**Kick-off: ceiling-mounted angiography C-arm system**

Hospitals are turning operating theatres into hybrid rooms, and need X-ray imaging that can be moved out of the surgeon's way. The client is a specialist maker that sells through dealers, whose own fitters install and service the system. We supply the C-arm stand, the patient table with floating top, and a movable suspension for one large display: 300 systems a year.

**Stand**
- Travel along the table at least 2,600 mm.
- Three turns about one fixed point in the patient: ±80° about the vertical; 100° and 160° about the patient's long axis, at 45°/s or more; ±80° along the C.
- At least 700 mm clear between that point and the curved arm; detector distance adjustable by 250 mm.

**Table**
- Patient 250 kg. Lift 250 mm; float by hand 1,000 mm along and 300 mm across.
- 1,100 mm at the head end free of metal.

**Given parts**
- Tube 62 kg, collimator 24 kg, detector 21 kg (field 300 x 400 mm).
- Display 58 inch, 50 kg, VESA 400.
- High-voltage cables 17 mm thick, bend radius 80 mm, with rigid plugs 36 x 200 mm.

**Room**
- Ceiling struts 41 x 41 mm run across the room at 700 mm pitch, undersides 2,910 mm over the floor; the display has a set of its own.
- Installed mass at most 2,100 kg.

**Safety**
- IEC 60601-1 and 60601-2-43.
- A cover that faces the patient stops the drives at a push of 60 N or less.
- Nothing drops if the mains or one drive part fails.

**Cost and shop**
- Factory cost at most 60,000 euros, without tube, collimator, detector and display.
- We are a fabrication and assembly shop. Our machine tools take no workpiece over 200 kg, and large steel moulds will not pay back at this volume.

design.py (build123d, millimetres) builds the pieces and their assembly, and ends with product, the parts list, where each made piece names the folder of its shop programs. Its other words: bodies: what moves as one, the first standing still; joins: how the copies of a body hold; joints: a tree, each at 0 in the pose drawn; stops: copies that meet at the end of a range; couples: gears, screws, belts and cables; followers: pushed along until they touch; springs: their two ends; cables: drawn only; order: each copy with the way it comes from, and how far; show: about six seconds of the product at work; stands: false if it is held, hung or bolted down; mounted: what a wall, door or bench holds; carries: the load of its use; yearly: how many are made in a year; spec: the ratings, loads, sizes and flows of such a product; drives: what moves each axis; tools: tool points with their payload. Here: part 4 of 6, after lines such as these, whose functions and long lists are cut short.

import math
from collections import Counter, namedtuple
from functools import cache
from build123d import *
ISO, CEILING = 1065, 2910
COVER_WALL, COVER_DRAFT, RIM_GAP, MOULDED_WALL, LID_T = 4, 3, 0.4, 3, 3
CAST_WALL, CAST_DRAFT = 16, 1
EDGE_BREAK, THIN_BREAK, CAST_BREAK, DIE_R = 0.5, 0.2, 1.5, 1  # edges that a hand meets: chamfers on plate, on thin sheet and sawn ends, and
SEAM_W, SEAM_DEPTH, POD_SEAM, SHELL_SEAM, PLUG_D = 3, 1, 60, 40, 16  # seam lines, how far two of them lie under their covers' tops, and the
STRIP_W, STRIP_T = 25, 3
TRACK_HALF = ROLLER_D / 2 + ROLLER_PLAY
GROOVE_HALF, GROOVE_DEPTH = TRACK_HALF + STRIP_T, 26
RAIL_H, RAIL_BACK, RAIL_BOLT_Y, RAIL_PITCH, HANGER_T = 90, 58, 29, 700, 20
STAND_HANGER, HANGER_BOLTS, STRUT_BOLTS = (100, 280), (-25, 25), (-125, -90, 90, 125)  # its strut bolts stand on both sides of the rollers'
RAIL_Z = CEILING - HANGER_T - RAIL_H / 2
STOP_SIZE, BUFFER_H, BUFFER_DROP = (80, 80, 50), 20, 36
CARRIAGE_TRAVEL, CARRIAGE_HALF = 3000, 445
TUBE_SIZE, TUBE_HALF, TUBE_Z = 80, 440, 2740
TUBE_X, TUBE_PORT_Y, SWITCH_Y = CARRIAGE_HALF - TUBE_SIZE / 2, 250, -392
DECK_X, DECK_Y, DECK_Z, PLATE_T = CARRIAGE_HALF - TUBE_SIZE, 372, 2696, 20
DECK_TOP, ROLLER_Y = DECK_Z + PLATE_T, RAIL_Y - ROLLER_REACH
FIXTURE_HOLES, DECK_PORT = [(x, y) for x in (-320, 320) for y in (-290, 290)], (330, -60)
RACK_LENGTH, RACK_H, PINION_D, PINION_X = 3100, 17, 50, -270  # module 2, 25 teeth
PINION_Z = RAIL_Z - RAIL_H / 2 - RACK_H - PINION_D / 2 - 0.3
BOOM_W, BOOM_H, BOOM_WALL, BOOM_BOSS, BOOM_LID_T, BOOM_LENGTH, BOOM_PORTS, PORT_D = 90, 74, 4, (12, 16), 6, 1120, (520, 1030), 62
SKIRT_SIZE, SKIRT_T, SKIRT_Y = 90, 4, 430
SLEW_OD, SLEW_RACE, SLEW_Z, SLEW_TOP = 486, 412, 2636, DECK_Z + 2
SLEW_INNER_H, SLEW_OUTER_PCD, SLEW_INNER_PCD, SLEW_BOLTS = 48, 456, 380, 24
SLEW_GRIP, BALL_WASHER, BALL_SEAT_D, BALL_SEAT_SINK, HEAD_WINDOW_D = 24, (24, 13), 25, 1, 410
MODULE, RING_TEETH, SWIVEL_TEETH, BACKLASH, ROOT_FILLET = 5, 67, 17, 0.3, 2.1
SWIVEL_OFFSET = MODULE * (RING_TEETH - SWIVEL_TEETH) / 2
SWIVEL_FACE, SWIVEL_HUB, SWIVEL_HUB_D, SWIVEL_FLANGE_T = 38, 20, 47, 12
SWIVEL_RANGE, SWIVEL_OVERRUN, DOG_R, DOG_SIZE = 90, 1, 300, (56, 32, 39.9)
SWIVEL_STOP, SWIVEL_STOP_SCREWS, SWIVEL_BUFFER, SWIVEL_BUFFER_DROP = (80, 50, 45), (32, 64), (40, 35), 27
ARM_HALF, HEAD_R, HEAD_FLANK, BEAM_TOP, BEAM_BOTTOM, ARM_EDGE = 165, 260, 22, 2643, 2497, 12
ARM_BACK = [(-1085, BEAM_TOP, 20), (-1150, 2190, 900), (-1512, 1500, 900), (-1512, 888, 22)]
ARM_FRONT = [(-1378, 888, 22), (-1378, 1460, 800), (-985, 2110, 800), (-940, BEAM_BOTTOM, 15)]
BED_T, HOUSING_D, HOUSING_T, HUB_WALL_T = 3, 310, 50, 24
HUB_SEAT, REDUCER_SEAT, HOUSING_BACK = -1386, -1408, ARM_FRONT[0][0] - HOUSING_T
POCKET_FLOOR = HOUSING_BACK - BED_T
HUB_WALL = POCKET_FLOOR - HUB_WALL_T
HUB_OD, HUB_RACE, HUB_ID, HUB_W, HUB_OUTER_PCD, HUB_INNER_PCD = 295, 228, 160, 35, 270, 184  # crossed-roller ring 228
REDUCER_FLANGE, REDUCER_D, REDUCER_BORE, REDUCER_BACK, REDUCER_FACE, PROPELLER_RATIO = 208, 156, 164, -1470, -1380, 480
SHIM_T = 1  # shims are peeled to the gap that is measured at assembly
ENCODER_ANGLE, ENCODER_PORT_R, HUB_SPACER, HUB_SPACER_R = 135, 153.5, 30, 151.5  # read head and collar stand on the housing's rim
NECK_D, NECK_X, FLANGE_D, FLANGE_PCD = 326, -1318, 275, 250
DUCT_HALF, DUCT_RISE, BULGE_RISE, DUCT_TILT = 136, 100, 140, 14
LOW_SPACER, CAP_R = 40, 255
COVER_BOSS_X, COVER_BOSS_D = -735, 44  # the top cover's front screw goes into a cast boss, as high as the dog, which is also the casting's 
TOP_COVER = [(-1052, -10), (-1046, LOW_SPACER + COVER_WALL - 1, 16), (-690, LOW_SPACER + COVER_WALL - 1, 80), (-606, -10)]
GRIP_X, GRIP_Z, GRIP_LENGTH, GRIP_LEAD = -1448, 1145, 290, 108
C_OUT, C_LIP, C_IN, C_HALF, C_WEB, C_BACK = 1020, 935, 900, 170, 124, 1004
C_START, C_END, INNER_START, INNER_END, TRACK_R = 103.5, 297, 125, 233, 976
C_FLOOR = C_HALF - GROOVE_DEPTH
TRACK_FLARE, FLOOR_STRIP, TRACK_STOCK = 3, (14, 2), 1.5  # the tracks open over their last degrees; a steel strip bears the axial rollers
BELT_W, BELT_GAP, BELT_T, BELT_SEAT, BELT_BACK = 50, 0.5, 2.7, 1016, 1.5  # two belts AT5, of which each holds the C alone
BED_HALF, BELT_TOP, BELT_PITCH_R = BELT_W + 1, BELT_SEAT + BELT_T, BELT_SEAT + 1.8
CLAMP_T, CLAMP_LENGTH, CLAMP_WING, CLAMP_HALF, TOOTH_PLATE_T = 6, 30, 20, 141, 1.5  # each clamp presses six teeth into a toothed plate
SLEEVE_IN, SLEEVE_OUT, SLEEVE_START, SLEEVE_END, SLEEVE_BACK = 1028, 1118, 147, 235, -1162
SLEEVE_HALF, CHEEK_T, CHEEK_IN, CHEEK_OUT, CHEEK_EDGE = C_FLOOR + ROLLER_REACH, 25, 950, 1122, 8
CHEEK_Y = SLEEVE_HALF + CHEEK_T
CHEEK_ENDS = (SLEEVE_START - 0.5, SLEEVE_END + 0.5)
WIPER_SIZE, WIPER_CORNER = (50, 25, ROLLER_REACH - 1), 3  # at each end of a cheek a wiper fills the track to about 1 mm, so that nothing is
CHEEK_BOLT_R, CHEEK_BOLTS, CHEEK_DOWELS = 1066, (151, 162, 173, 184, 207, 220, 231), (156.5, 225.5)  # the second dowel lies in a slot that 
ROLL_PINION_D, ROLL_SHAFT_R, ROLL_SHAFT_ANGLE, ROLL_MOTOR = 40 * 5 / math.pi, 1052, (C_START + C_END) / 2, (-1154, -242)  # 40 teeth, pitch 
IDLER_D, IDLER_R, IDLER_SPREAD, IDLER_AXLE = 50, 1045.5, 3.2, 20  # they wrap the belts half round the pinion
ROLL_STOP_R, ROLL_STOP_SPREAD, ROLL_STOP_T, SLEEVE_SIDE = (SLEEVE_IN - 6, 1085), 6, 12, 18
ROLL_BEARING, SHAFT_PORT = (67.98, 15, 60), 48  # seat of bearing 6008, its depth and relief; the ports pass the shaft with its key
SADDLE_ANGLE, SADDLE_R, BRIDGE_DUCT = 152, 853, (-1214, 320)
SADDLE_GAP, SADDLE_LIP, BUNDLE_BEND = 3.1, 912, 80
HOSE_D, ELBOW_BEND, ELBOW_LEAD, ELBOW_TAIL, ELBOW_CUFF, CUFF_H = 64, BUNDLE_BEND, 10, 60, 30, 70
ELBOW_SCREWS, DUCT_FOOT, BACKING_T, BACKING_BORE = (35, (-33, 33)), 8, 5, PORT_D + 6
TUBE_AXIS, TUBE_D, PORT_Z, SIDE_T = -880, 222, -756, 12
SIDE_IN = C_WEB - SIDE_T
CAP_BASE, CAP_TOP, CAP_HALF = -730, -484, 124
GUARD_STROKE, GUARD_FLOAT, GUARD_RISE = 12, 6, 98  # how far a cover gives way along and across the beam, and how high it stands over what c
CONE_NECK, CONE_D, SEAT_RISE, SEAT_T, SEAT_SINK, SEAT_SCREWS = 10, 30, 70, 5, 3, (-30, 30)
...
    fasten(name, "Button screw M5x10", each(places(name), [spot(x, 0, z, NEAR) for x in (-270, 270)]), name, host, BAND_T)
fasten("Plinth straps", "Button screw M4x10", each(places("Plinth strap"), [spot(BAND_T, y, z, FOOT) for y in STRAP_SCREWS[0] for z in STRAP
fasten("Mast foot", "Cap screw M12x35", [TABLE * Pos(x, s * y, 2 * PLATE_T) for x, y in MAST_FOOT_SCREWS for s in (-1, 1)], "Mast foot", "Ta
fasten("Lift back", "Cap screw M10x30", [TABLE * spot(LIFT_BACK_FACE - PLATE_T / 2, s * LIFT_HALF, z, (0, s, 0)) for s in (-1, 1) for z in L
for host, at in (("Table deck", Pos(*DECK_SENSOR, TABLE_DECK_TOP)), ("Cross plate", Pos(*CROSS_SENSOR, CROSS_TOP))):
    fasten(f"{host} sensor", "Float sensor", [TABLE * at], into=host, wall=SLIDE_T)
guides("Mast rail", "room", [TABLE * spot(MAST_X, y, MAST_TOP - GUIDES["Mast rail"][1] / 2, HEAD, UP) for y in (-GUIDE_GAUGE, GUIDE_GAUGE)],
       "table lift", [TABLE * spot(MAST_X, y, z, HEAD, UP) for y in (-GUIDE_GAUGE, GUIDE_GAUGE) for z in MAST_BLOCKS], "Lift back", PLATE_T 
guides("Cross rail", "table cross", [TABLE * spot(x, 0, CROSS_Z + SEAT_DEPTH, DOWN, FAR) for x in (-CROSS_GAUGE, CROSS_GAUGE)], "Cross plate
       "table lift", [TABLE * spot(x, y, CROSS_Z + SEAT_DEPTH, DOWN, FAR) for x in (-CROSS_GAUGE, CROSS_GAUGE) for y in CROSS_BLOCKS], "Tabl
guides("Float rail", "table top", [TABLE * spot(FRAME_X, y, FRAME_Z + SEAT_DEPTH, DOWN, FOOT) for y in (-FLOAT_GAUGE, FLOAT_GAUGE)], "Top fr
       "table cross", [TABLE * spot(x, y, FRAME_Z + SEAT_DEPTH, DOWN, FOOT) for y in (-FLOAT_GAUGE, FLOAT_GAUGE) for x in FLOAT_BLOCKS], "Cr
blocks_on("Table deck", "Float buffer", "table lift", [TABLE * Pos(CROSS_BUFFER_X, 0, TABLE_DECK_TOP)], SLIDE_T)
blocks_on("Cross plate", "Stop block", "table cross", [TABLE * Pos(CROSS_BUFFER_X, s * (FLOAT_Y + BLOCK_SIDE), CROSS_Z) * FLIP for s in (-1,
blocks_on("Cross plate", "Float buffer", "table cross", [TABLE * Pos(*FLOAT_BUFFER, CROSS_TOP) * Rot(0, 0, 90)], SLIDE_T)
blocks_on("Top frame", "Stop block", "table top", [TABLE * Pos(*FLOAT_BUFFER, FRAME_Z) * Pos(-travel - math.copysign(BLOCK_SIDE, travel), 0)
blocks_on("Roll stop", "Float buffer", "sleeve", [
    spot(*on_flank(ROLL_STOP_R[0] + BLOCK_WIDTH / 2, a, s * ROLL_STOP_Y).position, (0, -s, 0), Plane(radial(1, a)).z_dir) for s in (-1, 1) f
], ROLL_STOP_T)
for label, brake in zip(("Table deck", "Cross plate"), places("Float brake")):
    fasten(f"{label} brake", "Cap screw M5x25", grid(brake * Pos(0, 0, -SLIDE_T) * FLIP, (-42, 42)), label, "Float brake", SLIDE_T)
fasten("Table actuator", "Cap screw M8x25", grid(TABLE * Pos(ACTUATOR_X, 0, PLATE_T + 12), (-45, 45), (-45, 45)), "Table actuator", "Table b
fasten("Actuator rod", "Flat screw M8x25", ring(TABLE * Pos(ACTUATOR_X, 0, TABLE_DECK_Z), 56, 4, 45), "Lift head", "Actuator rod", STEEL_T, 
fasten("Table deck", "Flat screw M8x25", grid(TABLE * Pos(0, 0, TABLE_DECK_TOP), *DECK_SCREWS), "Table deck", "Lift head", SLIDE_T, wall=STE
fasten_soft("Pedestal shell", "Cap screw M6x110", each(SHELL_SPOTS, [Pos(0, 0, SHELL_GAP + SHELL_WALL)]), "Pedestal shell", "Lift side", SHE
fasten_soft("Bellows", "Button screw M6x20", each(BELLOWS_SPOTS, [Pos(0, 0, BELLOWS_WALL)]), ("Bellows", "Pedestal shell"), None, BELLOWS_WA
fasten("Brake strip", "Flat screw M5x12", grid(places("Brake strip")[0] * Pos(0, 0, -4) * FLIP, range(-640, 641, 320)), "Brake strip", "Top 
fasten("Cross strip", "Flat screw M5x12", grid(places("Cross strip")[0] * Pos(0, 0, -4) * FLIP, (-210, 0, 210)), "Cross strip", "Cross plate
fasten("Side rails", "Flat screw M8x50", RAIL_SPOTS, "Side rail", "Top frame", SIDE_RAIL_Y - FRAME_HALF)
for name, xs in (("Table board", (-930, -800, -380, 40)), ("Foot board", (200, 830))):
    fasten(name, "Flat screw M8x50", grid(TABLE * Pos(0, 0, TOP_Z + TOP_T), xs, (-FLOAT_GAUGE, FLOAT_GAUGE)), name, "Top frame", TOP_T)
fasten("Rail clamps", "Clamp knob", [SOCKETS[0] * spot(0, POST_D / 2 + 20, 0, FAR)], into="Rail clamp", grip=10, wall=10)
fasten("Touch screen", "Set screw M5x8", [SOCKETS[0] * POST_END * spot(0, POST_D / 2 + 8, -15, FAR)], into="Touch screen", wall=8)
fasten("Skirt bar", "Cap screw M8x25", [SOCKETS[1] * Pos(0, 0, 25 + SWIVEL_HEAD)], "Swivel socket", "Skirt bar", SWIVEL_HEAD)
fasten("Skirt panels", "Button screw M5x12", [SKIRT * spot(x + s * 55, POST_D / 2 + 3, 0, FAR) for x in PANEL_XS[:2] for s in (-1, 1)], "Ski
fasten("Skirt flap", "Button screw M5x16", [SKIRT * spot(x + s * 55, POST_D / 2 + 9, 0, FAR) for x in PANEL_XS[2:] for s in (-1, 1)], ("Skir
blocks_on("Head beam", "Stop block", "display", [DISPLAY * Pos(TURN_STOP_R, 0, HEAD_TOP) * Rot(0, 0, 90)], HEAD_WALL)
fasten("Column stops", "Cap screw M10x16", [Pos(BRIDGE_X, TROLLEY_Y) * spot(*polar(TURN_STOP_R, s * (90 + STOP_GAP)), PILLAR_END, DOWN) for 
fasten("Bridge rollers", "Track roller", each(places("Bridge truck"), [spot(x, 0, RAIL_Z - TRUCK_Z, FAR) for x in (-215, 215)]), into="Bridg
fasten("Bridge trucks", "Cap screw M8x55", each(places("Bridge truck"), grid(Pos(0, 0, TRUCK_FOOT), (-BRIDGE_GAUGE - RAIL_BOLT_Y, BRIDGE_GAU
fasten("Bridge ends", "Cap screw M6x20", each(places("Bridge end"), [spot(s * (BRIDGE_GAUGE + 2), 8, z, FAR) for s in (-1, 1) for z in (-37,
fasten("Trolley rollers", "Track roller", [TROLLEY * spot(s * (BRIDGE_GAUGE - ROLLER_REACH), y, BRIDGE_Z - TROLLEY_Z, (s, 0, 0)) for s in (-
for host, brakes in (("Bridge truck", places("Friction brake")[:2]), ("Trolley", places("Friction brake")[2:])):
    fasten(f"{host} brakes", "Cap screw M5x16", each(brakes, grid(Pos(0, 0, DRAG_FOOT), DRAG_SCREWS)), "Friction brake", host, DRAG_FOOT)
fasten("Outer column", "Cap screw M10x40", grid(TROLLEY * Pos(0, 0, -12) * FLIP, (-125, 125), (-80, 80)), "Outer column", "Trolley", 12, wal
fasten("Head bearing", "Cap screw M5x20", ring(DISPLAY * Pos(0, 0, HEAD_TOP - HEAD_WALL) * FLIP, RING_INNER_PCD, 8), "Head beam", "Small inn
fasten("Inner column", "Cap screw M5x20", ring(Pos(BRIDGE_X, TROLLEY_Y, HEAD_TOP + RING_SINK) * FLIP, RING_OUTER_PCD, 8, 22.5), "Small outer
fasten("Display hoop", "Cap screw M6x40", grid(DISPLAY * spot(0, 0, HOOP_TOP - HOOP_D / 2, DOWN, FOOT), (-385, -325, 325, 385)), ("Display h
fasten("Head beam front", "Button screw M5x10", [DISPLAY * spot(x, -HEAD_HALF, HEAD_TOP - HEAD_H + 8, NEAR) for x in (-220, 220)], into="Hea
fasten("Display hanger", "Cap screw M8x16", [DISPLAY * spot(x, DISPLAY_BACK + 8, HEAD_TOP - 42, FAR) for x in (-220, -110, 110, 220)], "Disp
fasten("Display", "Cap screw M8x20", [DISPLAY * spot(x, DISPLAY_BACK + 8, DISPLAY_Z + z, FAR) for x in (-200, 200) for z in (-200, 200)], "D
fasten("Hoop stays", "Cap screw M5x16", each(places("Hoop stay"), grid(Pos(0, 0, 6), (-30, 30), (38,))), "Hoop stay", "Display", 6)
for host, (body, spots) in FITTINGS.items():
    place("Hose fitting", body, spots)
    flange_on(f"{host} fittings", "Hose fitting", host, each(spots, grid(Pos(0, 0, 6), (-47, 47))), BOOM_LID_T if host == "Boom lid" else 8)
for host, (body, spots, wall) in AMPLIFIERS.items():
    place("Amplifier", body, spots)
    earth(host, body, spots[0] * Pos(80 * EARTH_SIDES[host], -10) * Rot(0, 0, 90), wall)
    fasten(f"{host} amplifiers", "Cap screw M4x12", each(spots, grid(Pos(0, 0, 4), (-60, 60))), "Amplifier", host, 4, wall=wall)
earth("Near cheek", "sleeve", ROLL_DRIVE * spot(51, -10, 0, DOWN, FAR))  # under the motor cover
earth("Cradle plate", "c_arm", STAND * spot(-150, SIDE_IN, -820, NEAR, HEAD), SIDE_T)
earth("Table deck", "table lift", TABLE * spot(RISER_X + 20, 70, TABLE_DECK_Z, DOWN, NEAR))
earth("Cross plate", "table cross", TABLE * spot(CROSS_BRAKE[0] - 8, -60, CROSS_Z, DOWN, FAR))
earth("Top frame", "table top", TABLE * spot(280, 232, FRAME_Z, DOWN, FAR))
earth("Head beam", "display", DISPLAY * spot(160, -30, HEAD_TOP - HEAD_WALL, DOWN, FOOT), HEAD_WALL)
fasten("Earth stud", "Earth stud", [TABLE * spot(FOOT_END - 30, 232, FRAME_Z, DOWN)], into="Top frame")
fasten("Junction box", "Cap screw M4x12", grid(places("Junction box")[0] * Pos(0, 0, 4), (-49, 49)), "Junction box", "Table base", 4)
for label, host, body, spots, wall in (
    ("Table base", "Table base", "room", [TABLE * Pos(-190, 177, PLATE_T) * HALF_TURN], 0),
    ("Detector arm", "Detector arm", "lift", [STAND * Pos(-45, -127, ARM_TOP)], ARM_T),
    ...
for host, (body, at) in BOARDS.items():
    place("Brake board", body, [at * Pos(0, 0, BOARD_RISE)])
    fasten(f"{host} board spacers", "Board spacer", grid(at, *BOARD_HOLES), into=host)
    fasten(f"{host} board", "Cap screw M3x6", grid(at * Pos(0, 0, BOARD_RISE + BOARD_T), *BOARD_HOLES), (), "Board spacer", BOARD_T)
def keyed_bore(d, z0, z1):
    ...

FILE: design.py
# ======================================================================== pieces: rails and carriage
def rail_section():
    """The channel opens toward -y; the outer face has two lines of grooves, and the screws pass a solid web."""
    h = RAIL_H / 2
    half = [(0, GROOVE_HALF), (-GROOVE_DEPTH, GROOVE_HALF), (-GROOVE_DEPTH, h, 2), (RAIL_BACK, h, 3), (RAIL_BACK, 26), (RAIL_BACK - 4, 26), (RAIL_BACK - 4, 18), (RAIL_BACK, 18)]
    return outline(two_sided(half)) - [centred(11, RAIL_H - 24, 4, RAIL_BOLT_Y + s * 14.5) for s in (-1, 1)]


def make_rail(name, length):
    with BuildPart() as rail:
        front(rail_section(), -length / 2, length / 2)
        deburr(rail, Axis.X)
        drill(name)
    return rail.part


def make_track(length):
    with BuildPart() as track:
        front(centred(STRIP_W, STRIP_T), -length / 2, length / 2)
    return track.part


def make_rail_hanger():
    with BuildPart() as hanger:
        plan(centred(110, 60, 6), 0, HANGER_T)
        drill("Rail hanger")
    return hanger.part


def make_stand_hanger():
    with BuildPart() as hanger:
        plan(centred(*STAND_HANGER, 10), 0, HANGER_T)
        drill("Stand hanger")
    return hanger.part


def make_hanging_stop(name, length, width, height):
    with BuildPart() as stop:
        front(rect(-width / 2, width / 2, -height, 0), 0, length)
        drill(name)
    return stop.part


def make_end_stop():
    return make_hanging_stop("End stop", *STOP_SIZE)


def make_swivel_stop():
    return make_hanging_stop("Swivel stop", *SWIVEL_STOP)


def make_carriage_deck():
    with BuildPart() as deck:
        plan(centred(2 * DECK_X, 2 * DECK_Y), DECK_Z, DECK_TOP)
        plan(disc(SLEW_OD + 0.1) - disc(SLEW_RACE - 4), DECK_Z, SLEW_TOP, CUT)
        plan(disc(SWIVEL_MOTOR.pilot, SWIVEL_OFFSET), DECK_Z, DECK_TOP, CUT)
        plan(disc(20, *DECK_PORT), DECK_Z, DECK_TOP, CUT)
        for x, y in FIXTURE_HOLES:
            plan(disc(6.6, x, y), DECK_Z, DECK_TOP, CUT)
        drill("Carriage deck")
    return deck.part


def box_section(width, height, wall, u=0, v=0):
    return centred(width, height, 2 * wall, u, v) - centred(width - 2 * wall, height - 2 * wall, wall, u, v)


def make_cross_tube():
    with BuildPart() as tube:
        side(box_section(TUBE_SIZE, TUBE_SIZE, 6), -TUBE_HALF, TUBE_HALF)
        for y in (-TUBE_PORT_Y, TUBE_PORT_Y):
            front(disc(10, y), -TUBE_SIZE / 2, 0, CUT)
        drill("Cross tube")
    return tube.part


def make_roller_plate():
    shelf, top = TUBE_Z + TUBE_SIZE / 2, RAIL_Z + 35
    with BuildPart() as plate:
        side(outline(mirrored([(DECK_X, DECK_TOP), (DECK_X, shelf), (CARRIAGE_HALF, shelf), (CARRIAGE_HALF, top, 15), (290, top, 20), (220, shelf + 20, 40)])), -PLATE_T, 0)
        deburr(plate, Axis.Y, EDGE_BREAK)
        side(disc(CARRIAGE_MOTOR.pilot, PINION_X, PINION_Z), -PLATE_T, 0, CUT)
        drill("Roller plate")
    return plate.part


def make_carriage_skirt():
    with BuildPart() as skirt:
        front(rect(0, SKIRT_SIZE, 0, SKIRT_SIZE) - rect(SKIRT_T, SKIRT_SIZE, SKIRT_T, SKIRT_SIZE), 2 - DECK_X, DECK_X - 2)
        side(disc(PLUG_D, 0, SKIRT_SIZE / 2), 0, SKIRT_T, CUT)
        drill("Carriage skirt")
    return skirt.part


def boom_section():
    half, (boss, rise) = BOOM_W / 2, BOOM_BOSS
    inside = mirrored([(half - boss, -1), (half - boss, rise, 3), (half - BOOM_WALL, rise + 4, 3), (half - BOOM_WALL, BOOM_H - BOOM_WALL, 3)])
    return outline(mirrored([(half, 0), (half, BOOM_H, 6)])) - outline(inside)


def make_hose_boom():
    with BuildPart() as boom:
        side(boom_section(), 0, BOOM_LENGTH)
        deburr(boom, Axis.Y)
        drill("Hose boom")
    return boom.part


def make_boom_lid():
    with BuildPart() as lid:
        plan(rect(-BOOM_W / 2, BOOM_W / 2, 0, BOOM_LENGTH, 3) - [disc(PORT_D, 0, y) for y in BOOM_PORTS], -BOOM_LID_T, 0)
        deburr(lid, Axis.Z, EDGE_BREAK)
        drill("Boom lid")
    return lid.part


def make_swivel_pinion():
    pitch_r = MODULE * SWIVEL_TEETH / 2
    with BuildPart() as pinion:
        plan(gear(SWIVEL_TEETH, pitch_r + MODULE, pitch_r - 1.25 * MODULE, -BACKLASH), 0, SWIVEL_FACE)
        plan(disc(SWIVEL_HUB_D), SWIVEL_FACE, SWIVEL_FACE + SWIVEL_HUB)
        keyed_bore(SWIVEL_MOTOR.shaft, 0, SWIVEL_FACE + SWIVEL_HUB)
        drill("Swivel pinion")
    return pinion.part


# ======================================================================== pieces: L-arm
ARM_SIDE = ARM_BACK + ARM_FRONT + [(HEAD_R + 60, BEAM_BOTTOM, 25), (HEAD_R + 60, BEAM_TOP, 25)]


def drafted(corners, half, grow=0):
    """A side view that leans in from the parting at y = 0 on both sides."""
    with BuildPart() as body:
        extrude(Plane.XZ * outline(corners, grow), amount=half, taper=CAST_DRAFT)
        mirror(about=Plane.XZ)
    return body.part


@cache
def arm_body(wall=0):
    """The L-arm's skin; with wall, the room in it."""
    nose = 45 + HEAD_FLANK / 2
    waist = (ARM_HALF * polar(1, HEAD_FLANK)[0] - HEAD_R) / polar(1, HEAD_FLANK)[1]
    half = [(-1700, ARM_HALF), (waist, ARM_HALF, 400), (HEAD_R, HEAD_R * tan(nose), HEAD_R)]
    with BuildPart() as body:
        add(drafted([(x, z, max(r, wall + 16) if (x, z) != ARM_FRONT[-1][:2] else r) for x, z, r in ARM_SIDE], HEAD_R + 10, -wall))
        plan(outline(two_sided(half), -wall), 800, CEILING, Mode.INTERSECT)
        flanks = [f for f in body.faces() if f.bounding_box().size.Z > 50 and abs(f.normal_at().Z) < 1e-4 and (abs(f.normal_at().Y) > 0.5 or f.center().X > 0)]
        edges = Counter(e for f in flanks for e in f.edges())
        fillet([e for e, count in edges.items() if count == 1], ARM_EDGE - 4 * bool(wall))
    return body.part


def arm_windows(reach):
    """Core prints, which leave the windows."""
    plan(disc(300), 2600, BEAM_TOP)
    plan(disc(SLEW_RACE + 2 * BED_T), SLEW_Z - BED_T, BEAM_TOP + reach)
    plan(disc(HEAD_WINDOW_D), BEAM_BOTTOM - reach, 2540)
    plan(centred(200, 130, 65, -862), 2600, BEAM_TOP + reach)
    front(disc(REDUCER_BORE, 0, ISO), HUB_WALL - 10, POCKET_FLOOR)
    front(disc(HOUSING_D + 2 * BED_T, 0, ISO), POCKET_FLOOR, ARM_FRONT[0][0] + reach)
    front(disc(130, 0, ISO), ARM_BACK[3][0] - reach, -1470)
    front(centred(130, 220, 65, 0, 2320), -1160 - reach, -1070)
    front(centred(130, 220, 65, 0, 1500), -1520 - reach, -1420)


@cache
def arm_core(reach=20):
    with BuildPart() as core:
        add(arm_body(CAST_WALL))
        plan(disc(2 * HEAD_R + 10), SLEW_Z - SLEW_GRIP, CEILING, CUT)
        front(disc(HOUSING_D + 2 * (BED_T + CAST_WALL), 0, ISO) + rect(-HEAD_R, HEAD_R, 800, ISO), HUB_WALL, -1300, CUT)
        arm_windows(reach)
    return core.part


def arm_lugs():
    """The swivel's dog and the top cover's boss."""
    length, width, height = DOG_SIZE
    with BuildPart() as lugs:
        add(drafted([(-DOG_R - length / 2 - 8, BEAM_TOP - 6), (8 - DOG_R + length / 2, BEAM_TOP - 6), (length / 2 - DOG_R, BEAM_TOP + height, 8), (-DOG_R - length / 2, BEAM_TOP + height, 8)], width / 2))
        plan(disc(COVER_BOSS_D, COVER_BOSS_X), BEAM_TOP - 6, BEAM_TOP + height)
    return lugs.part


ENCODER_NOTCH = ENCODER_ANGLE + 16
ENCODER_PORT, ENCODER_PORT_D = tuple((HUB * Pos(*polar(ENCODER_PORT_R, ENCODER_NOTCH))).position)[1:], 6.6


def make_l_arm():
    with BuildPart() as arm:
        add(arm_body())
        add(arm_lugs())
        add(arm_core(), mode=CUT)
        for s in (-1, 1):
            side(disc(5, GRIP_X, GRIP_Z + GRIP_LEAD), *sorted((s * (ARM_HALF - CAST_WALL - 1), s * ARM_HALF)), CUT)
        front(disc(ENCODER_PORT_D, *ENCODER_PORT), HUB_WALL - 1, POCKET_FLOOR, CUT)
        add([at * cutter(BALL_SEAT_D, BALL_SEAT_SINK, 0, 0, 0, 0, 0) for at in places("Spherical washer")], mode=CUT)
        drill("L-arm")
    return arm.part


HUB_SEATS = [(HUB_OD + 0.05, HUB_SEAT), (HUB_RACE + 8, HUB_SEAT - 2), (REDUCER_FLANGE, REDUCER_SEAT), (REDUCER_BORE, HOUSING_BACK)]
HOUSING_LEAD_INS = [(HUB_SEATS[0][0], ARM_FRONT[0][0]), (REDUCER_FLANGE, HUB_SEATS[1][1])]


def housing_outline():
    """Its notch passes the encoder's cable, and keys it in the resin."""
    return (disc(HOUSING_D) - disc(20, *polar(ENCODER_PORT_R + 6.5, ENCODER_NOTCH))).faces()[0]


def make_hub_housing():
    with BuildPart() as housing:
        plan(housing_outline(), HOUSING_BACK, ARM_FRONT[0][0])
        for d, floor in HUB_SEATS:
            plan(disc(d), floor, ARM_FRONT[0][0], CUT)
        for d, mouth in HOUSING_LEAD_INS:
            lead_in(d, (0, 0, mouth), UP)
        drill("Hub housing")
    return housing.part


def make_hub_bed():
    with BuildPart() as bed:
        plan(disc(HOUSING_D + 2 * BED_T) - disc(REDUCER_BORE) - disc(ENCODER_PORT_D, *polar(ENCODER_PORT_R, ENCODER_NOTCH)), POCKET_FLOOR, ARM_FRONT[0][0] - 5)
        plan(housing_outline(), HOUSING_BACK, ARM_FRONT[0][0], CUT)
        drill("Hub bed")
    return bed.part

def make_slewing_bed():
    with BuildPart() as bed:
        plan(disc(SLEW_RACE + 2 * BED_T) - disc(SLEW_INNER_PCD - 30), SLEW_Z - BED_T, SLEW_Z + BED_T)
        plan(disc(SLEW_RACE), SLEW_Z, SLEW_Z + BED_T, CUT)
        drill("Slewing bed")
    return bed.part


@cache
def back_cover_body(wall):
    upper, lower = (Plane(on_back(k, ARM_BACK[k][1]) * Pos(0, 0, DUCT_RISE + COVER_WALL)) for k in (0, 1))
    along = lambda line, axis, value: line.origin + line.x_dir * ((value - tuple(line.origin)[axis]) / tuple(line.x_dir)[axis])
    bulge = ARM_BACK[3][0] - BULGE_RISE - COVER_WALL
    knee = upper.origin + upper.x_dir * ((lower.origin - upper.origin).dot(lower.z_dir) / upper.x_dir.dot(lower.z_dir))
    points = [(along(upper, 2, 2612), 30), (knee, 800), (along(lower, 0, bulge), 1300), (Vector(bulge, 0, 950), 36)]
    corners = [(p.X, p.Z, r) for p, r in ((DUCT.to_local_coords(v), r) for v, r in points)]
    feet = [(x + way * (z + 10) * tan(lean), -10) for (x, z, _), way, lean in ((corners[-1], -1, 5), (corners[0], 1, DUCT_TILT))]
    return hood(DUCT, corners + feet, DUCT_HALF, 24, wall)


def behind_arm():
    """Where the back cover may stand: 1 clear of the leg."""
    (x0, z0, _), (x1, z1, _) = ARM_BACK[:2]
    return outline([(x0 + (x0 - x1) * 0.1, z0 + (z0 - z1) * 0.1), *ARM_BACK[1:3], (ARM_BACK[3][0], 840), (-1800, 840), (-1800, z0 + (z0 - z1) * 0.1)], -1)


def make_back_cover():
    with BuildPart() as cover:
        shell(back_cover_body)
        side(behind_arm(), -200, 200, Mode.INTERSECT)
        side(disc(PORT_D, *DUCT_PORT), -200, 0, CUT)
        drill("Back cover")
    return cover.part


TOP_COVER_PLANE, CAP_PLANE = Plane.XY.offset(BEAM_TOP + 1), Plane((0, 0, BEAM_BOTTOM - 1), x_dir=FOOT, z_dir=DOWN)


def top_cover_body(wall):
    return hood(TOP_COVER_PLANE, TOP_COVER, 115, 12, wall, 5)


def make_top_cover():
    with BuildPart() as cover:
        shell(top_cover_body)
        split(bisect_by=TOP_COVER_PLANE)
        drill("Top cover")
    return cover.part


def swivel_cap_body(wall):
    return tub(CAP_PLANE, corners_of(-CAP_R, CAP_R, -CAP_R, CAP_R, CAP_R), BEAM_BOTTOM - 1 - CAP_Z, 14, wall, 8)


def make_swivel_cap():
    with BuildPart() as cap:
        shell(swivel_cap_body)
        plan(disc(PORT_D, *CAP_PORT), CAP_Z, CAP_Z + 10, CUT)
        drill("Swivel cap")
    return cap.part


def make_arm_grip():
    end = GRIP_LENGTH / 2
    with BuildPart() as grip:
        side(outline([(end, 0), (end - 4, 40, 18), (0, 58, 600), (4 - end, 40, 18), (-end, 0)]), -17, 17)
        side(rect(-100, 100, -20, 30, 14), -17, 17, CUT)
        fillet([e for end in (0, -1) for e in rim(grip, Axis.Y, end) if e.center().Z > 1], 7)
        plan(disc(16, GRIP_LEAD - 30), 40, 53)  # the release button
        drill("Arm grip")
    return grip.part


COLLAR_Z, COLLAR_IN = (HUB_SEAT + 9, NECK_X - 2), NECK_D / 2 - 3.5


def collar_core():
    """The room in the collar, from its foot to its ears."""
    return [(0, COLLAR_Z[0]), (COLLAR_IN + 0.4, COLLAR_Z[0]), (COLLAR_IN, EAR_X), (0, EAR_X)]


def make_hub_collar():
    with BuildPart() as collar:
        turned([*collar_core()[2:0:-1], (NECK_D / 2 + 0.5, COLLAR_Z[0]), (NECK_D / 2 - 0.5, COLLAR_Z[1]), (COLLAR_IN + 0.4, COLLAR_Z[1])])
        for a in COLLAR_EARS:
            plan(sector(HUB_SPACER_R - 7, NECK_D / 2 - 2, a - 5, a + 5), EAR_X, EAR_X + MOULDED_WALL)
        drill("Hub collar")
    return collar.part


# ======================================================================== pieces: sleeve
FLANGE_PROFILE = [(20, REDUCER_FACE), (HUB_ID / 2 - 1, REDUCER_FACE), (HUB_ID / 2 - 0.02, REDUCER_FACE + 1), (HUB_ID / 2 - 0.02, HUB_FACE), (105, HUB_FACE), (105, FLANGE_BACK), (FLANGE_D / 2, FLANGE_BACK),
                  (FLANGE_D / 2, FLANGE_FRONT - 0.5), (FLANGE_D / 2 - 0.5, FLANGE_FRONT), (65, FLANGE_FRONT), (65, REDUCER_FACE + 25), (20, REDUCER_FACE + 25)]


def make_hub_flange():
    with BuildPart() as flange:
        turned(FLANGE_PROFILE)
        drill("Hub flange")
    return flange.part


SLEEVE_FIXTURE = [(y, BRIDGE_DUCT[1] + z) for y in (-135, -45, 45, 135) for z in (-35, 35)]  # fixture holes under the hose bridge


def sleeve_side(inner):
    """The sleeve frame's side view, closed toward the isocentre at radius inner."""
    knee = (189 + SLEEVE_END) / 2
    back = [(*polar(SLEEVE_OUT, SLEEVE_START), 24), (-1040, 575, 60), (SLEEVE_BACK, 410, 60), (SLEEVE_BACK, -172, 24), (*polar(SLEEVE_OUT, 189), 8),
            (*polar(SLEEVE_OUT / polar(1, knee - 189)[0], knee), 1040), (*polar(SLEEVE_OUT, SLEEVE_END), 24)]
    return back + [(*polar(inner, SLEEVE_END + (SLEEVE_START - SLEEVE_END) * k / 4), 24) for k in range(5)]


@cache
def sleeve_body(stock=0):
    """The frame's skin, with its core print toward the C, and stock on the sides."""
    with BuildPart() as body:
        add(drafted(sleeve_side(960), SLEEVE_HALF + stock))
        front(disc(NECK_D), NECK_X, SLEEVE_BACK + 12)
    return body.part


def sleeve_opening():
    """What the core takes from the side view: the room for the C, and the flat that the frame stands on"""
    return sector(880, SLEEVE_IN, SLEEVE_START - 5, SLEEVE_END + 5) + rect(-606, -530, -950, -800)


@cache
def sleeve_core():
    with BuildPart() as core:
        add(drafted(sleeve_side(900), SLEEVE_HALF - SLEEVE_SIDE, -CAST_WALL))
        for a in (168, 214):  # ribs
            side(Rot(0, 0, a) * rect(SLEEVE_IN + 6, 1300, -7, 7), -200, 200, CUT)
        front(disc(NECK_D - 2 * CAST_WALL), FLANGE_FRONT + 22, SLEEVE_BACK + 40)
        front(disc(210), NECK_X - 60, SLEEVE_BACK)
        side(sleeve_opening(), -SLEEVE_HALF - 10, SLEEVE_HALF + 10)
    return core.part


def shaft_notch():
    return teardrop(ROLL_SHAFT, SHAFT_PORT / 2, polar(SLEEVE_IN - 6, ROLL_SHAFT_ANGLE), SHAFT_PORT / 2)


def sleeve_flank():
    """The outline of the frame's two routed sides."""
    return (outline(sleeve_side(960), -SLEEVE_HALF * tan(CAST_DRAFT)) - sleeve_opening()).faces()[0]


def make_sleeve_frame():
    with BuildPart() as frame:
        add(sleeve_body())
        add(sleeve_core(), mode=CUT)
        chamfer(rim(frame, Axis.Y, 0) + rim(frame, Axis.Y, -1) + rim(frame, Axis.X, 0), CAST_BREAK)
        front(disc(FLANGE_D + 0.1), NECK_X, FLANGE_FRONT, CUT)
        side(shaft_notch(), -SLEEVE_HALF, SLEEVE_HALF, CUT)
        for a in CHEEK_DOWELS:
            for y in (-SLEEVE_HALF, SLEEVE_HALF - 19):
                side(disc(7.98, *polar(CHEEK_BOLT_R, a)), y, y + 19, CUT)
        for y, z in SLEEVE_FIXTURE:
            front(disc(6.6, y, z), SLEEVE_BACK - 1, SLEEVE_BACK + 20, CUT)
        drill("Sleeve frame")
    return frame.part


def cheek_outline(near):
    face = rounded(sector(CHEEK_IN, CHEEK_OUT, *CHEEK_ENDS), 20)
    if near:
        face = rounded(face + outline([polar(1080, 184), (-1284, -270, 60), polar(1080, 205)]), 15, lambda v: abs(math.hypot(v.X, v.Y) - CHEEK_OUT) < 0.01 and -500 < v.Y < 0)
    return face


MOTOR_SLOTS = [(at.position.X, at.position.Z - ISO) for at in SEAMS["Roll gearmotor"].spots]
DOWELS, DOWEL_HOLE, DOWEL_SLOT_DEPTH = [polar(CHEEK_BOLT_R, a) for a in CHEEK_DOWELS], 8.03, 14
DOWEL_WAY = (DOWELS[0][0] - DOWELS[1][0], DOWELS[0][1] - DOWELS[1][1])

def make_cheek(near):
    (name, s), (seat_d, seat_depth, relief_d) = ("Near cheek", -1) if near else ("Far cheek", 1), ROLL_BEARING
    span = lambda a, b: sorted((s * (SLEEVE_HALF + a), s * (SLEEVE_HALF + b)))
    with BuildPart() as cheek:
        side(cheek_outline(near), *span(0, CHEEK_T))
        fillet(rim(cheek, Axis.Y, 0 if near else -1), CHEEK_EDGE)
        chamfer(rim(cheek, Axis.Y, -1 if near else 0), EDGE_BREAK)
        side(disc(seat_d, *ROLL_SHAFT), *span(0, seat_depth), CUT)
        side(disc(relief_d, *ROLL_SHAFT), *span(0, CHEEK_T), CUT)
        lead_in(seat_d, (ROLL_SHAFT[0], s * SLEEVE_HALF, ROLL_SHAFT[1]), (0, -s, 0))
        if near:
            side(slot(ROLL_MOTOR_SIZE.pilot, ROLL_MOTOR, BELT_WAY), *span(0, CHEEK_T), CUT)
            for at in MOTOR_SLOTS:
                side(slot(CLEARANCE[6], at, BELT_WAY), *span(0, CHEEK_T), CUT)
                side(slot(HEAD_D[6] + 2, at, BELT_WAY), *span(CHEEK_T - MOTOR_SINK, CHEEK_T), CUT)
        side(disc(DOWEL_HOLE, *DOWELS[0]), *span(0, CHEEK_T), CUT)
        side(slot(DOWEL_HOLE, DOWELS[1], DOWEL_WAY), *span(0, DOWEL_SLOT_DEPTH), CUT)
        drill(name)
        for b in bores(name):
            if b.counterbore:
                lead_in(b.counterbore, b.at - b.along * b.sink, -b.along)
    return cheek.part


def make_track_wiper():
    with BuildPart() as wiper:
        plan(centred(*WIPER_SIZE[:2], WIPER_CORNER), 0, WIPER_SIZE[2])
        drill("Track wiper")
    return wiper.part


def make_roll_stop():
    """It carries the idlers' axles and two buffers."""
    with BuildPart() as stop:
        side(sector(*ROLL_STOP_R, ROLL_SHAFT_ANGLE - ROLL_STOP_SPREAD, ROLL_SHAFT_ANGLE + ROLL_STOP_SPREAD), -ROLL_STOP_T / 2, ROLL_STOP_T / 2)
        for hole in [disc(SHAFT_PORT, *ROLL_SHAFT)] + [disc(12, *polar(IDLER_R, a)) for a in IDLER_ANGLES]:
            side(hole, -ROLL_STOP_T / 2, ROLL_STOP_T / 2, CUT)
        drill("Roll stop")
    return stop.part


ROLL_SHAFT_ENDS, SHAFT_CHAMFER = (-CHEEK_Y - 44, PULLEY_Y + 44), 0.5


def make_roll_shaft():
    width = KEYS[ROLL_SHAFT_D][0]
    with BuildPart() as shaft:
        plan(disc(ROLL_SHAFT_D), *ROLL_SHAFT_ENDS)
        chamfer(shaft.edges().filter_by(GeomType.CIRCLE), SHAFT_CHAMFER)
        for z in KEY_SEATS:
            front(centred(width, KEY_LENGTH, width / 2, 0, z), ROLL_SHAFT_D / 2 - KEY_DEPTH, ROLL_SHAFT_D, CUT)
    return shaft.part


def make_tube_piece(d, wall, z0, z1):
    """Spacers, washers and grips."""
    with BuildPart() as tube:
        plan(disc(d) - disc(d - 2 * wall), z0, z1)
    return tube.part


SHAFT_SLEEVE = (45, 2, 0, SLEEVE_HALF - ROLL_HUB - 0.4)  # it touches only the bearing's inner ring
SHELL_SPACER, RAIL_SPACER, HOOP_GRIP = (16, 4.5, 0, SHELL_GAP), (16, 3.5, 0, SIDE_RAIL_Y - 10 - FRAME_HALF), (HOOP_D + 12, 6, -280, 280)


def make_shaft_sleeve():
    return make_tube_piece(*SHAFT_SLEEVE)


def belt_cover_body(wall):
    return tub(BELT_PLANE, two_sided([(-58, 63, 54), (math.hypot(*BELT_WAY) + 54, 44, 42)]), SPACERS["Spacer 50"] + COVER_WALL, 10, wall)


def make_belt_cover():
    with BuildPart() as cover:
        shell(belt_cover_body)
        split(bisect_by=BELT_PLANE.offset(RIM_GAP))
        drill("Belt cover")
    return cover.part


MOTOR_COVER_PLANE = Plane((0, 0, -0.5), x_dir=FOOT, z_dir=DOWN)


def motor_cover_body(wall):
    return tub(MOTOR_COVER_PLANE, MOTOR_COVER, MOULDED_WALL - MOTOR_END - 0.5, 6, wall, 1)


def make_motor_cover():
    with BuildPart() as cover:
        shell(motor_cover_body, MOULDED_WALL)
        plan(disc(MOTOR_PORT_D, MOTOR_PORT), MOTOR_END - MOULDED_WALL, MOTOR_END, CUT)
        drill("Motor cover")
    return cover.part


def bridge_section():
    """A duct on its foot; its two upper corners are solid, for the elbows' screws."""
    back = SLEEVE_BACK - BRIDGE_DUCT[0]
    return outline(two_sided([(back - DUCT_FOOT / 2, 48), (-47, 48, 16)])) + rect(back - DUCT_FOOT, back, -74, 74) - outline(mirrored([(16, 40, 10), (40, 18, 10), (40, -40, 8)]))


BRIDGE_PORT = (-10, 120)


def make_hose_bridge():
    with BuildPart() as bridge:
        side(bridge_section(), -SLEEVE_HALF, SLEEVE_HALF)
        deburr(bridge, Axis.Y)
        plan(disc(MOTOR_PORT_D, *BRIDGE_PORT), -48, 0, CUT)
        drill("Hose bridge")
    return bridge.part


def bent(points, radius, section):
    """A section swept along straights through points, with bends of one radius."""
    with BuildLine() as line:
        FilletPolyline(*points, radius=radius)
    sweep(Plane(points[0], z_dir=Vector(points[1]) - Vector(points[0])) * section, path=line.wire())


def make_hose_backing():
    with BuildPart() as backing:
        plan(centred(110, 80, 20) - disc(BACKING_BORE), -BACKING_T, 0)
        drill("Hose backing")
    return backing.part


def make_hose_elbow(name):
    """One half, parted in the plane of the bend."""
    rise = ELBOW_LEAD + ELBOW_BEND
    with BuildPart() as elbow:
        bent([(0, 0, 0), (0, 0, rise), (ELBOW_BEND + ELBOW_TAIL, 0, rise)], ELBOW_BEND, disc(76) - disc(HOSE_D + 2))
        plan(centred(86, 84, 10) - disc(HOSE_D + 2), 0, 6)
        front(disc(84, 0, rise) - disc(HOSE_D + 4, 0, rise), ELBOW_BEND + 10, ELBOW_BEND + ELBOW_TAIL)
        plan(rect(-200, 200, *sorted((0, ELBOW_HALVES[name] * 50))), 0, 200, Mode.INTERSECT)
        drill(name)
    return elbow.part


# ======================================================================== pieces: C
def c_section(bedded=True, stock=TRACK_STOCK):
    """Corners (y, radius) of the outer profile as it is extruded: a channel with a bed for the belts, and in each side a groove with stock for the track."""
    bed = [(BED_HALF, BELT_SEAT), (BED_HALF, C_OUT, DIE_R)] if bedded else []
    half, floor = GROOVE_HALF - stock, C_FLOOR + stock
    return mirrored(bed + [(C_HALF, C_OUT, 5), (C_HALF, TRACK_R + half), (floor, TRACK_R + half), (floor, TRACK_R - half),
                           (C_HALF, TRACK_R - half), (C_HALF, C_LIP, DIE_R), (C_WEB + SHIM_T, C_LIP, DIE_R), (C_WEB + SHIM_T, C_BACK, 8)])


FLARE_LENGTH, FLARE_R, FLARE_BEND = 52, TRACK_R / 2, 6  # the outer wall's straight end; radius and angle of the inner wall's


def track_line(r, beyond=0):
    """The edges of a track's wall at radius r. At both ends it opens: the outer wall runs straight on, the inner one turns in."""
    a0, a1 = C_START + TRACK_FLARE, C_END - TRACK_FLARE
    edges = [Edge.make_three_point_arc(*(polar(r, a) for a in (a0, (a0 + a1) / 2, a1)))]
    for a, s in ((a0, -1), (a1, 1)):
        start, centre = Vector(polar(r, a)), Vector(polar(TRACK_R - FLARE_R, a))
        if r > TRACK_R:
            edges.append(Edge.make_line(start, start + Vector(polar(FLARE_LENGTH + beyond, a + 90 * s))))
        else:
            turn = s * (FLARE_BEND + math.degrees(beyond / FLARE_R))
            edges.append(Edge.make_three_point_arc(*(centre + Vector(polar(r - TRACK_R + FLARE_R, a + turn * f)) for f in (0, 0.5, 1))))
    return edges


def track_band(r0, r1, beyond=0):
    """The face between two such walls."""
    inner, outer = track_line(r0, beyond), track_line(r1, beyond)
    return Face(Wire(inner + outer + [Edge.make_line(a @ 1, b @ 1) for a, b in zip(inner[1:], outer[1:])]))


def inner_section():
    return mirrored([(C_HALF, C_IN, 12), (C_HALF, C_LIP), (C_HALF - 24, C_LIP), (C_HALF - 24, C_LIP - 6), (C_HALF - 6, C_LIP - 6, 2), (C_HALF - 6, C_IN + 6, 6)])


def floor_strip_plan(play=0, beyond=0):
    half = FLOOR_STRIP[0] / 2 + play
    return sector(TRACK_R - half, TRACK_R + half, C_START - beyond, C_END + beyond)


def make_c_profile():
    with BuildPart() as c:
        curved(c_section(), C_START, C_END)
        for s in (-1, 1):  # the tracks are milled true after rolling
            side(track_band(TRACK_R - GROOVE_HALF, TRACK_R + GROOVE_HALF, 30), *sorted((s * C_FLOOR, s * C_HALF)), CUT)
            side(floor_strip_plan(0.3, 1), *sorted((s * (C_FLOOR - FLOOR_STRIP[1]), s * C_FLOOR)), CUT)
        for y, half in ((C_HALF, GROOVE_HALF), (C_FLOOR, FLOOR_STRIP[0] / 2)):  # the mouths of the tracks, and of the floor strips' beds
            at_mouth = lambda p: abs(abs(p.Y) - y) < 0.01 and abs(abs(math.hypot(p.X, p.Z) - TRACK_R) - half) < 1
            chamfer([e for e in c.edges() if at_mouth(e @ 0.5)], EDGE_BREAK)
        drill("C profile")
    return c.part


def make_inner_profile(name):
    with BuildPart() as c:
        curved(inner_section(), *INNER_ARCS[name])
        drill(name)
    return c.part


INSERT_R = {"Outer insert": TRACK_R + TRACK_HALF + STRIP_T / 2, "Inner insert": TRACK_R - TRACK_HALF - STRIP_T / 2}


def make_insert(name):
    with BuildPart() as insert:
        side(track_band(INSERT_R[name] - STRIP_T / 2, INSERT_R[name] + STRIP_T / 2), -STRIP_W / 2, STRIP_W / 2)
    return insert.part


def make_floor_strip():
    with BuildPart() as strip:
        side(floor_strip_plan(), -FLOOR_STRIP[1] / 2, FLOOR_STRIP[1] / 2)
    return strip.part


def make_belt_clamp():
    """Its middle presses the belts; its wings meet the buffers."""
    end = -CLAMP_LENGTH / 2
    with BuildPart() as clamp:
        plan(outline(mirrored([(CLAMP_HALF, end, 2), (CLAMP_HALF, end + CLAMP_WING, 2), (90, end + CLAMP_WING, 4), (78, -end, 4)])), 0, CLAMP_T)
        drill("Belt clamp")
    return clamp.part


def nose_cap_body(wall):
    return tub(Plane.XY, corners_of(COVER_R + 2, C_OUT, 0.5 - C_FLOOR, C_FLOOR - 0.5, 14), SPACERS["Spacer 20"] + COVER_WALL, 6, wall)


def make_nose_cap():
    with BuildPart() as cap:
        shell(nose_cap_body)
        drill("Nose cap")
    return cap.part


def make_crown_cap():
    """The rollers pass through its notches."""
    with BuildPart() as cap:
        plan(outline([(r, y, *bend) for y, r, *bend in c_section(False, -2)]), -LID_T, 0)
        drill("Crown cap")
    return cap.part


def saddle_section():
    """A hat on two feet. Its walls reach into the C and end round, so that no cable lies on a sawn edge; two bosses take the screws of its ends."""
    lip = SADDLE_R - SADDLE_LIP
    walls = outline([(47, -48, 16), (47, 48, 16), (lip, 48, 3.5), (lip, 40, 3.5), (40, 40, 8), (40, -40, 8), (lip, -40, 3.5), (lip, -48, 3.5)])
    bosses = [outline([(s * 42, 44), (s * 42, 26, 6), (s * 24, 26, 6), (s * 18, 44)]) for s in (-1, 1)]
    return Pos(-SADDLE_R, 0) * (walls + bosses) + [sector(C_IN - DUCT_FOOT, C_IN, *sorted((180 + s * 2.8, 180 + s * 4.8))) for s in (-1, 1)]


def make_hose_saddle():
    with BuildPart() as saddle:
        side(saddle_section(), LID_T - C_HALF, C_HALF - LID_T)
        deburr(saddle, Axis.Y)
        drill("Hose saddle")
    return saddle.part


def saddle_plate():
    """It closes an end of the saddle, and the gap in the inner profile's flank."""
    return outline(two_sided([(1.5 - C_LIP, 48, 2), (47 - SADDLE_R, 48, 16)]))


def make_saddle_end():
    with BuildPart() as end:
        side(saddle_plate(), C_HALF - LID_T, C_HALF)
        drill("Saddle end")
    return end.part


def make_saddle_mouth():
    with BuildPart() as mouth_:
        side(saddle_plate() - disc(PORT_D, -SADDLE_R), -C_HALF, LID_T - C_HALF)
        drill("Saddle mouth")
    return mouth_.part


def make_side_plate(name, corners):
    with BuildPart() as plate:
        side(outline(corners) & disc(2 * (C_BACK - 8.5)), -SIDE_T / 2, SIDE_T / 2)
        drill(name)
    return plate.part


CRADLE = mirrored([(160, PORT_TOP, 10), (205, -900, 30), (205, -1010)])


def make_trim_weight():
    with BuildPart() as weight:
        side(outline(TRIM) - disc(28, *KNUCKLE_SPACER), -TRIM_T / 2, TRIM_T / 2)
        drill("Trim weight")
    return weight.part


def make_port_plate():
    with BuildPart() as plate:
        plan(centred(310, 2 * SIDE_IN), PORT_Z, PORT_TOP)
        plan(disc(71), PORT_Z, PORT_TOP, CUT)
        drill("Port plate")
    return plate.part


# The half covers of pod and knuckle: outline, what is kept of it, and the notch in its rim with its depth
HALVES = {
    "pod": (POD, lambda: sector(300, COVER_R, INNER_END + 0.1, 305), lambda: rect(-CAP[0][0] - GUARD_GAP, CAP[0][0] + GUARD_GAP, -760, -600), CAP_HALF + GUARD_FLOAT),
    "knuckle": (KNUCKLE, lambda: sector(300, COVER_R, 95, INNER_START - 0.1) & rect(-700, 0, 0, 905), lambda: rect(-274, -150, 420, 1000), C_WEB + 1),
}


@cache
def half_body(cover, wall):
    return tub(Plane.XZ, HALVES[cover][0], C_HALF + COVER_WALL, 12, wall)


def pod_seam():
    """The middle of the line on the pod's flank; it ends short of the C."""
    panel = outline([(x, z if z > -COVER_R else -1100, r) for x, z, r in POD], -POD_SEAM) & disc(2 * COVER_R - 12)
    return Wire([e for e in panel.edges() if (e @ 0.5).length < COVER_R - 7])


def make_half_cover(cover, near):
    _, kept, notch, depth = HALVES[cover]
    with BuildPart() as half:
        shell(lambda wall: half_body(cover, wall))
        side(kept(), -200, -RIM_GAP, Mode.INTERSECT)
        side(notch(), -depth, 0, CUT)
        if cover == "pod":
            side(Face(pod_seam().offset_2d(SEAM_W / 2)), -C_HALF - COVER_WALL, SEAM_DEPTH - C_HALF - COVER_WALL, CUT)
        if not near:
            mirror(about=Plane.XZ, mode=Mode.REPLACE)
        drill(f"{'Near' if near else 'Far'} {cover} cover")
    return half.part


CAP_BASE_PLANE, CAP_WINDOW = Plane.XY.offset(CAP_BASE), corners_of(-60, 60, -64, 64, 16)


def collimator_cap_body(wall):
    return hood(CAP_BASE_PLANE, mirrored(CAP), CAP_HALF, 24, wall, CAP_DRAFT)


def make_collimator_cap():
    with BuildPart() as cap:
        shell(collimator_cap_body)
        split(bisect_by=CAP_BASE_PLANE)
        plan(seam_line(CAP_WINDOW), CAP_TOP - SEAM_DEPTH, CAP_TOP, CUT)
        drill("Collimator cap")
    return cap.part


CONE_FLANK = SEAT_RISE + SEAT_SINK + SEAT_BORE / 2  # where the flank, drawn on, meets the axis
CONE_CUP = (GUARD_SPRING_D + 0.5, 3)  # it holds the spring's end
CONE_PROFILE = [(0, CONE_FLOOR), (CONE_CUP[0] / 2, CONE_FLOOR), (CONE_CUP[0] / 2, CONE_FLOOR - CONE_CUP[1]), (CONE_D / 2, CONE_FLOOR - CONE_CUP[1]),
                (CONE_D / 2, CONE_FLANK - CONE_D / 2), (CONE_NECK / 2, CONE_FLANK - CONE_NECK / 2), (CONE_NECK / 2, GUARD_RISE), (0, GUARD_RISE)]


def make_guard_cone():
    with BuildPart() as cone:
        turned(CONE_PROFILE)
        drill("Guard cone")
    return cone.part


def make_guard_seat():
    """The cone's neck meets its bore at the end of the sideways travel."""
    with BuildPart() as seat:
        plan(outline([(-60, 0, 10), (0, -21, 20), (60, 0, 10), (0, 21, 20)]), SEAT_RISE, SEAT_RISE + SEAT_T)
        turned([(0, SEAT_RISE), (SEAT_BORE / 2 + SEAT_SINK, SEAT_RISE), (SEAT_BORE / 2, SEAT_RISE + SEAT_SINK), (SEAT_BORE / 2, SEAT_RISE + SEAT_T), (0, SEAT_RISE + SEAT_T)], CUT)
        drill("Guard seat")
    return seat.part


# ======================================================================== pieces: detector lift
BASE_PORT_D, BASE_PORT_Z = 14, 525


def lift_base_section():
    return outline(two_sided([(BASE_X - 26, 25, 2), (BASE_X, 25), (BASE_X, SIDE_IN), (BASE_X - BASE_T, SIDE_IN)]))


def make_lift_base():
    with BuildPart() as base:
        plan(lift_base_section(), *BASE_Z)
        front(disc(BASE_PORT_D, 0, BASE_PORT_Z), BASE_X - BASE_T, BASE_X, CUT)
        drill("Lift base")
    return base.part


def column_section():
    """A box with a thick back for the rails, and a screw boss in each corner."""
    (x0, x1), y = COLUMN_X, COLUMN_HALF
    void = [(x0 + 8, y - 24, 3), (x0 + 24, y - 24, 3), (x0 + 30, y - 4, 3), (x1 - 28, y - 4, 3), (x1 - 22, y - 24, 3), (x1 - 4, y - 28, 3)]
    return outline(two_sided([(x0, y, 2), (x1, y, 12)])) - outline(two_sided(void))


COLUMN_OUTLET_Z = ARM_TOP + 34


def make_lift_column():
    with BuildPart() as column:
        plan(column_section(), ARM_TOP, COLUMN_TOP)
        front(disc(BUSH_D, 0, COLUMN_OUTLET_Z), COLUMN_X[1] - 10, COLUMN_X[1], CUT)
        side(disc(BUSH_D, *LOOP_PORT), -COLUMN_HALF, COLUMN_HALF, CUT)
        drill("Lift column")
    return column.part


HOOD_PLANE, HOOD_PANELS = Plane.YZ.offset(HOOD_X), (corners_of(-85, 85, 640, 790, 12), corners_of(-85, 85, 895, 960, 12))


def column_hood_body(wall):
    return tub(HOOD_PLANE, corners_of(-HOOD_HALF, HOOD_HALF, HOOD_Z[0] - 50, HOOD_Z[1], 28), HOOD_DEPTH, 22, wall)


def hood_notch():
    return rect(6 - HOOD_HALF, HOOD_HALF - 6, HOOD_Z[0] - 40, 566, 12)


def make_column_hood():
    with BuildPart() as cover:
        shell(column_hood_body)
        split(bisect_by=Plane.XY.offset(HOOD_Z[0]))
        front(hood_notch(), HOOD_X + HOOD_DEPTH - HOOD_NOTCH, 0, CUT)
        for panel in HOOD_PANELS:
            front(seam_line(panel), HOOD_X + HOOD_DEPTH - SEAM_DEPTH, 0, CUT)
        drill("Column hood")
    return cover.part


def make_detector_arm():
    neck = [(BASE_X + 2, COLUMN_HALF, 4), (-148, COLUMN_HALF, 12)]
    with BuildPart() as arm:
        plan(outline([(x, -y, r) for x, y, r in neck] + TURNTABLE[1:-1] + neck[::-1]), ARM_Z, ARM_TOP)
        plan(disc(RING_RACE + 5), ARM_Z, ARM_TOP, CUT)
        deburr(arm, Axis.Z, EDGE_BREAK)
        plan(disc(RING_OD + 0.05), RING_Z, ARM_TOP, CUT)
        lead_in(RING_OD + 0.05, (0, 0, ARM_TOP), UP)
        drill("Detector arm")
    return arm.part


TURNTABLE_PLANE = Plane.XY.offset(ARM_TOP)


def turntable_body(wall):
    return tub(TURNTABLE_PLANE, TURNTABLE, TURNTABLE_SPACER + COVER_WALL, 12, wall)


def make_turntable_cover():
    with BuildPart() as cover:
        shell(turntable_body)
        split(bisect_by=TURNTABLE_PLANE.offset(RIM_GAP))
        front(disc(BUSH_D, 0, COLUMN_OUTLET_Z), -140, -120, CUT)
        drill("Turntable cover")
    return cover.part


SPINDLE_PROFILE = [(20, PANEL_TOP), (39, PANEL_TOP), (39, RING_Z), (RING_ID / 2 - 0.02, RING_Z), (RING_ID / 2 - 0.02, RING_Z + 5.5), (RING_ID / 2 - 0.5, RING_Z + 6), (20, RING_Z + 6)]


def make_detector_spindle():
    with BuildPart() as spindle:
        turned(SPINDLE_PROFILE)
        drill("Detector spindle")
    return spindle.part


SURROUND, SURROUND_PLANE = corners_of(-SURROUND_HALF, SURROUND_HALF, -SURROUND_HALF, SURROUND_HALF, 60), Plane((0, 0, PANEL_TOP - SURROUND_DROP), x_dir=FOOT, z_dir=DOWN)


def make_detector_plate():
    with BuildPart() as plate:
        plan(outline(SURROUND, -COVER_WALL - GUARD_GAP), PANEL_TOP - 10, PANEL_TOP)
        plan(disc(40), PANEL_TOP - 10, PANEL_TOP, CUT)
        deburr(plate, Axis.Z, EDGE_BREAK)
        drill("Detector plate")
    return plate.part


def surround_body(wall):
    return tub(SURROUND_PLANE, SURROUND, SURROUND_H - SURROUND_DROP, 14, wall)


def make_detector_surround():
    with BuildPart() as surround:
        shell(surround_body)
        drill("Detector surround")
    return surround.part


# ======================================================================== pieces: table
def seat_span(middle, width):
    """The two edges of a guide's seat. On the side of minus, the outer one is the shoulder."""
    low = middle - width / 2 - (SEAT_PLAY / 2 if middle > 0 else 0)
    return low, low + width + SEAT_PLAY


def rail_seats():
    return [seat_span(s * CROSS_GAUGE, ROLLER_20.rail) for s in (-1, 1)], [seat_span(s * FLOAT_GAUGE, BALL_20.rail) for s in (-1, 1)]


def block_seats(name):
    """The bounds (x0, x1, y0, y1) of the seats on top of the deck or the cross plate."""
    if name == "Table deck":
        reach = CROSS_BLOCKS[1] + ROLLER_20.length / 2 + SEAT_CORNER
        return [(*seat_span(s * CROSS_GAUGE, ROLLER_20.width), -reach, reach) for s in (-1, 1)]
    reach = BALL_20.length / 2 + SEAT_CORNER
    return [(x - reach, x + reach, *seat_span(s * FLOAT_GAUGE, BALL_20.width)) for s in (-1, 1) for x in FLOAT_BLOCKS]


def make_slab(name, z, thickness, windows, seats=(), lanes=()):
    """The base, deck or cross plate, with the outline of its skirt; blocks have seats on top, and rails lanes underneath."""
    size, radius = BANDS[{"Table base": "Plinth", "Table deck": "Deck skirt", "Cross plate": "Cross skirt"}[name]][:2]
    with BuildPart() as slab:
        plan(centred(*size, radius), z, z + thickness)
        for window in windows:
            plan(window, z, z + thickness, CUT)
        for bounds in seats:
            plan(rect(*bounds, SEAT_CORNER), z + thickness - SEAT_DEPTH, z + thickness, CUT)
        for lane in lanes:
            plan(rect(*lane, -size[1], size[1]), z, z + SEAT_DEPTH, CUT)
        drill(name)
    return slab.part


def make_table_base():
    return make_slab("Table base", 0, PLATE_T, [centred(70, 110, 20, -250)] + [disc(14, x, y) for x, y in ANCHOR_HOLES])


def make_table_deck():
    return make_slab("Table deck", TABLE_DECK_Z, SLIDE_T, [disc(BUSH_D, DECK_BUSH_X), disc(BRAKE_PORT_D, *DECK_BRAKE)] + [disc(CLEARANCE[6], *at) for at in SLIDE_FIXTURE], block_seats("Table deck"))


def make_cross_plate():
    """A key reaches the deck's screws through its four large holes."""
    windows = [disc(BRAKE_PORT_D, *CROSS_BRAKE)] + [disc(22, x, y) for x in DECK_SCREWS[0] for y in DECK_SCREWS[1]] + [disc(CLEARANCE[6], *at) for at in SLIDE_FIXTURE]
    return make_slab("Cross plate", CROSS_Z, SLIDE_T, windows, block_seats("Cross plate"), rail_seats()[0])


KEEL_NOTCH, ENGRAVED = KEEL_HALF + 4, (1, 0.3)


def deck_seams():
    """The stepped line on the deck's skirt: from each corner it runs level, and then drops to the lower edge."""
    (length, _), radius, z0, _ = BANDS["Deck skirt"]
    return [[(s * (length / 2 - radius), DECK_SEAM[1]), (s * DECK_SEAM[0], DECK_SEAM[1]), (s * DECK_SEAM[0], z0)] for s in (-1, 1)]
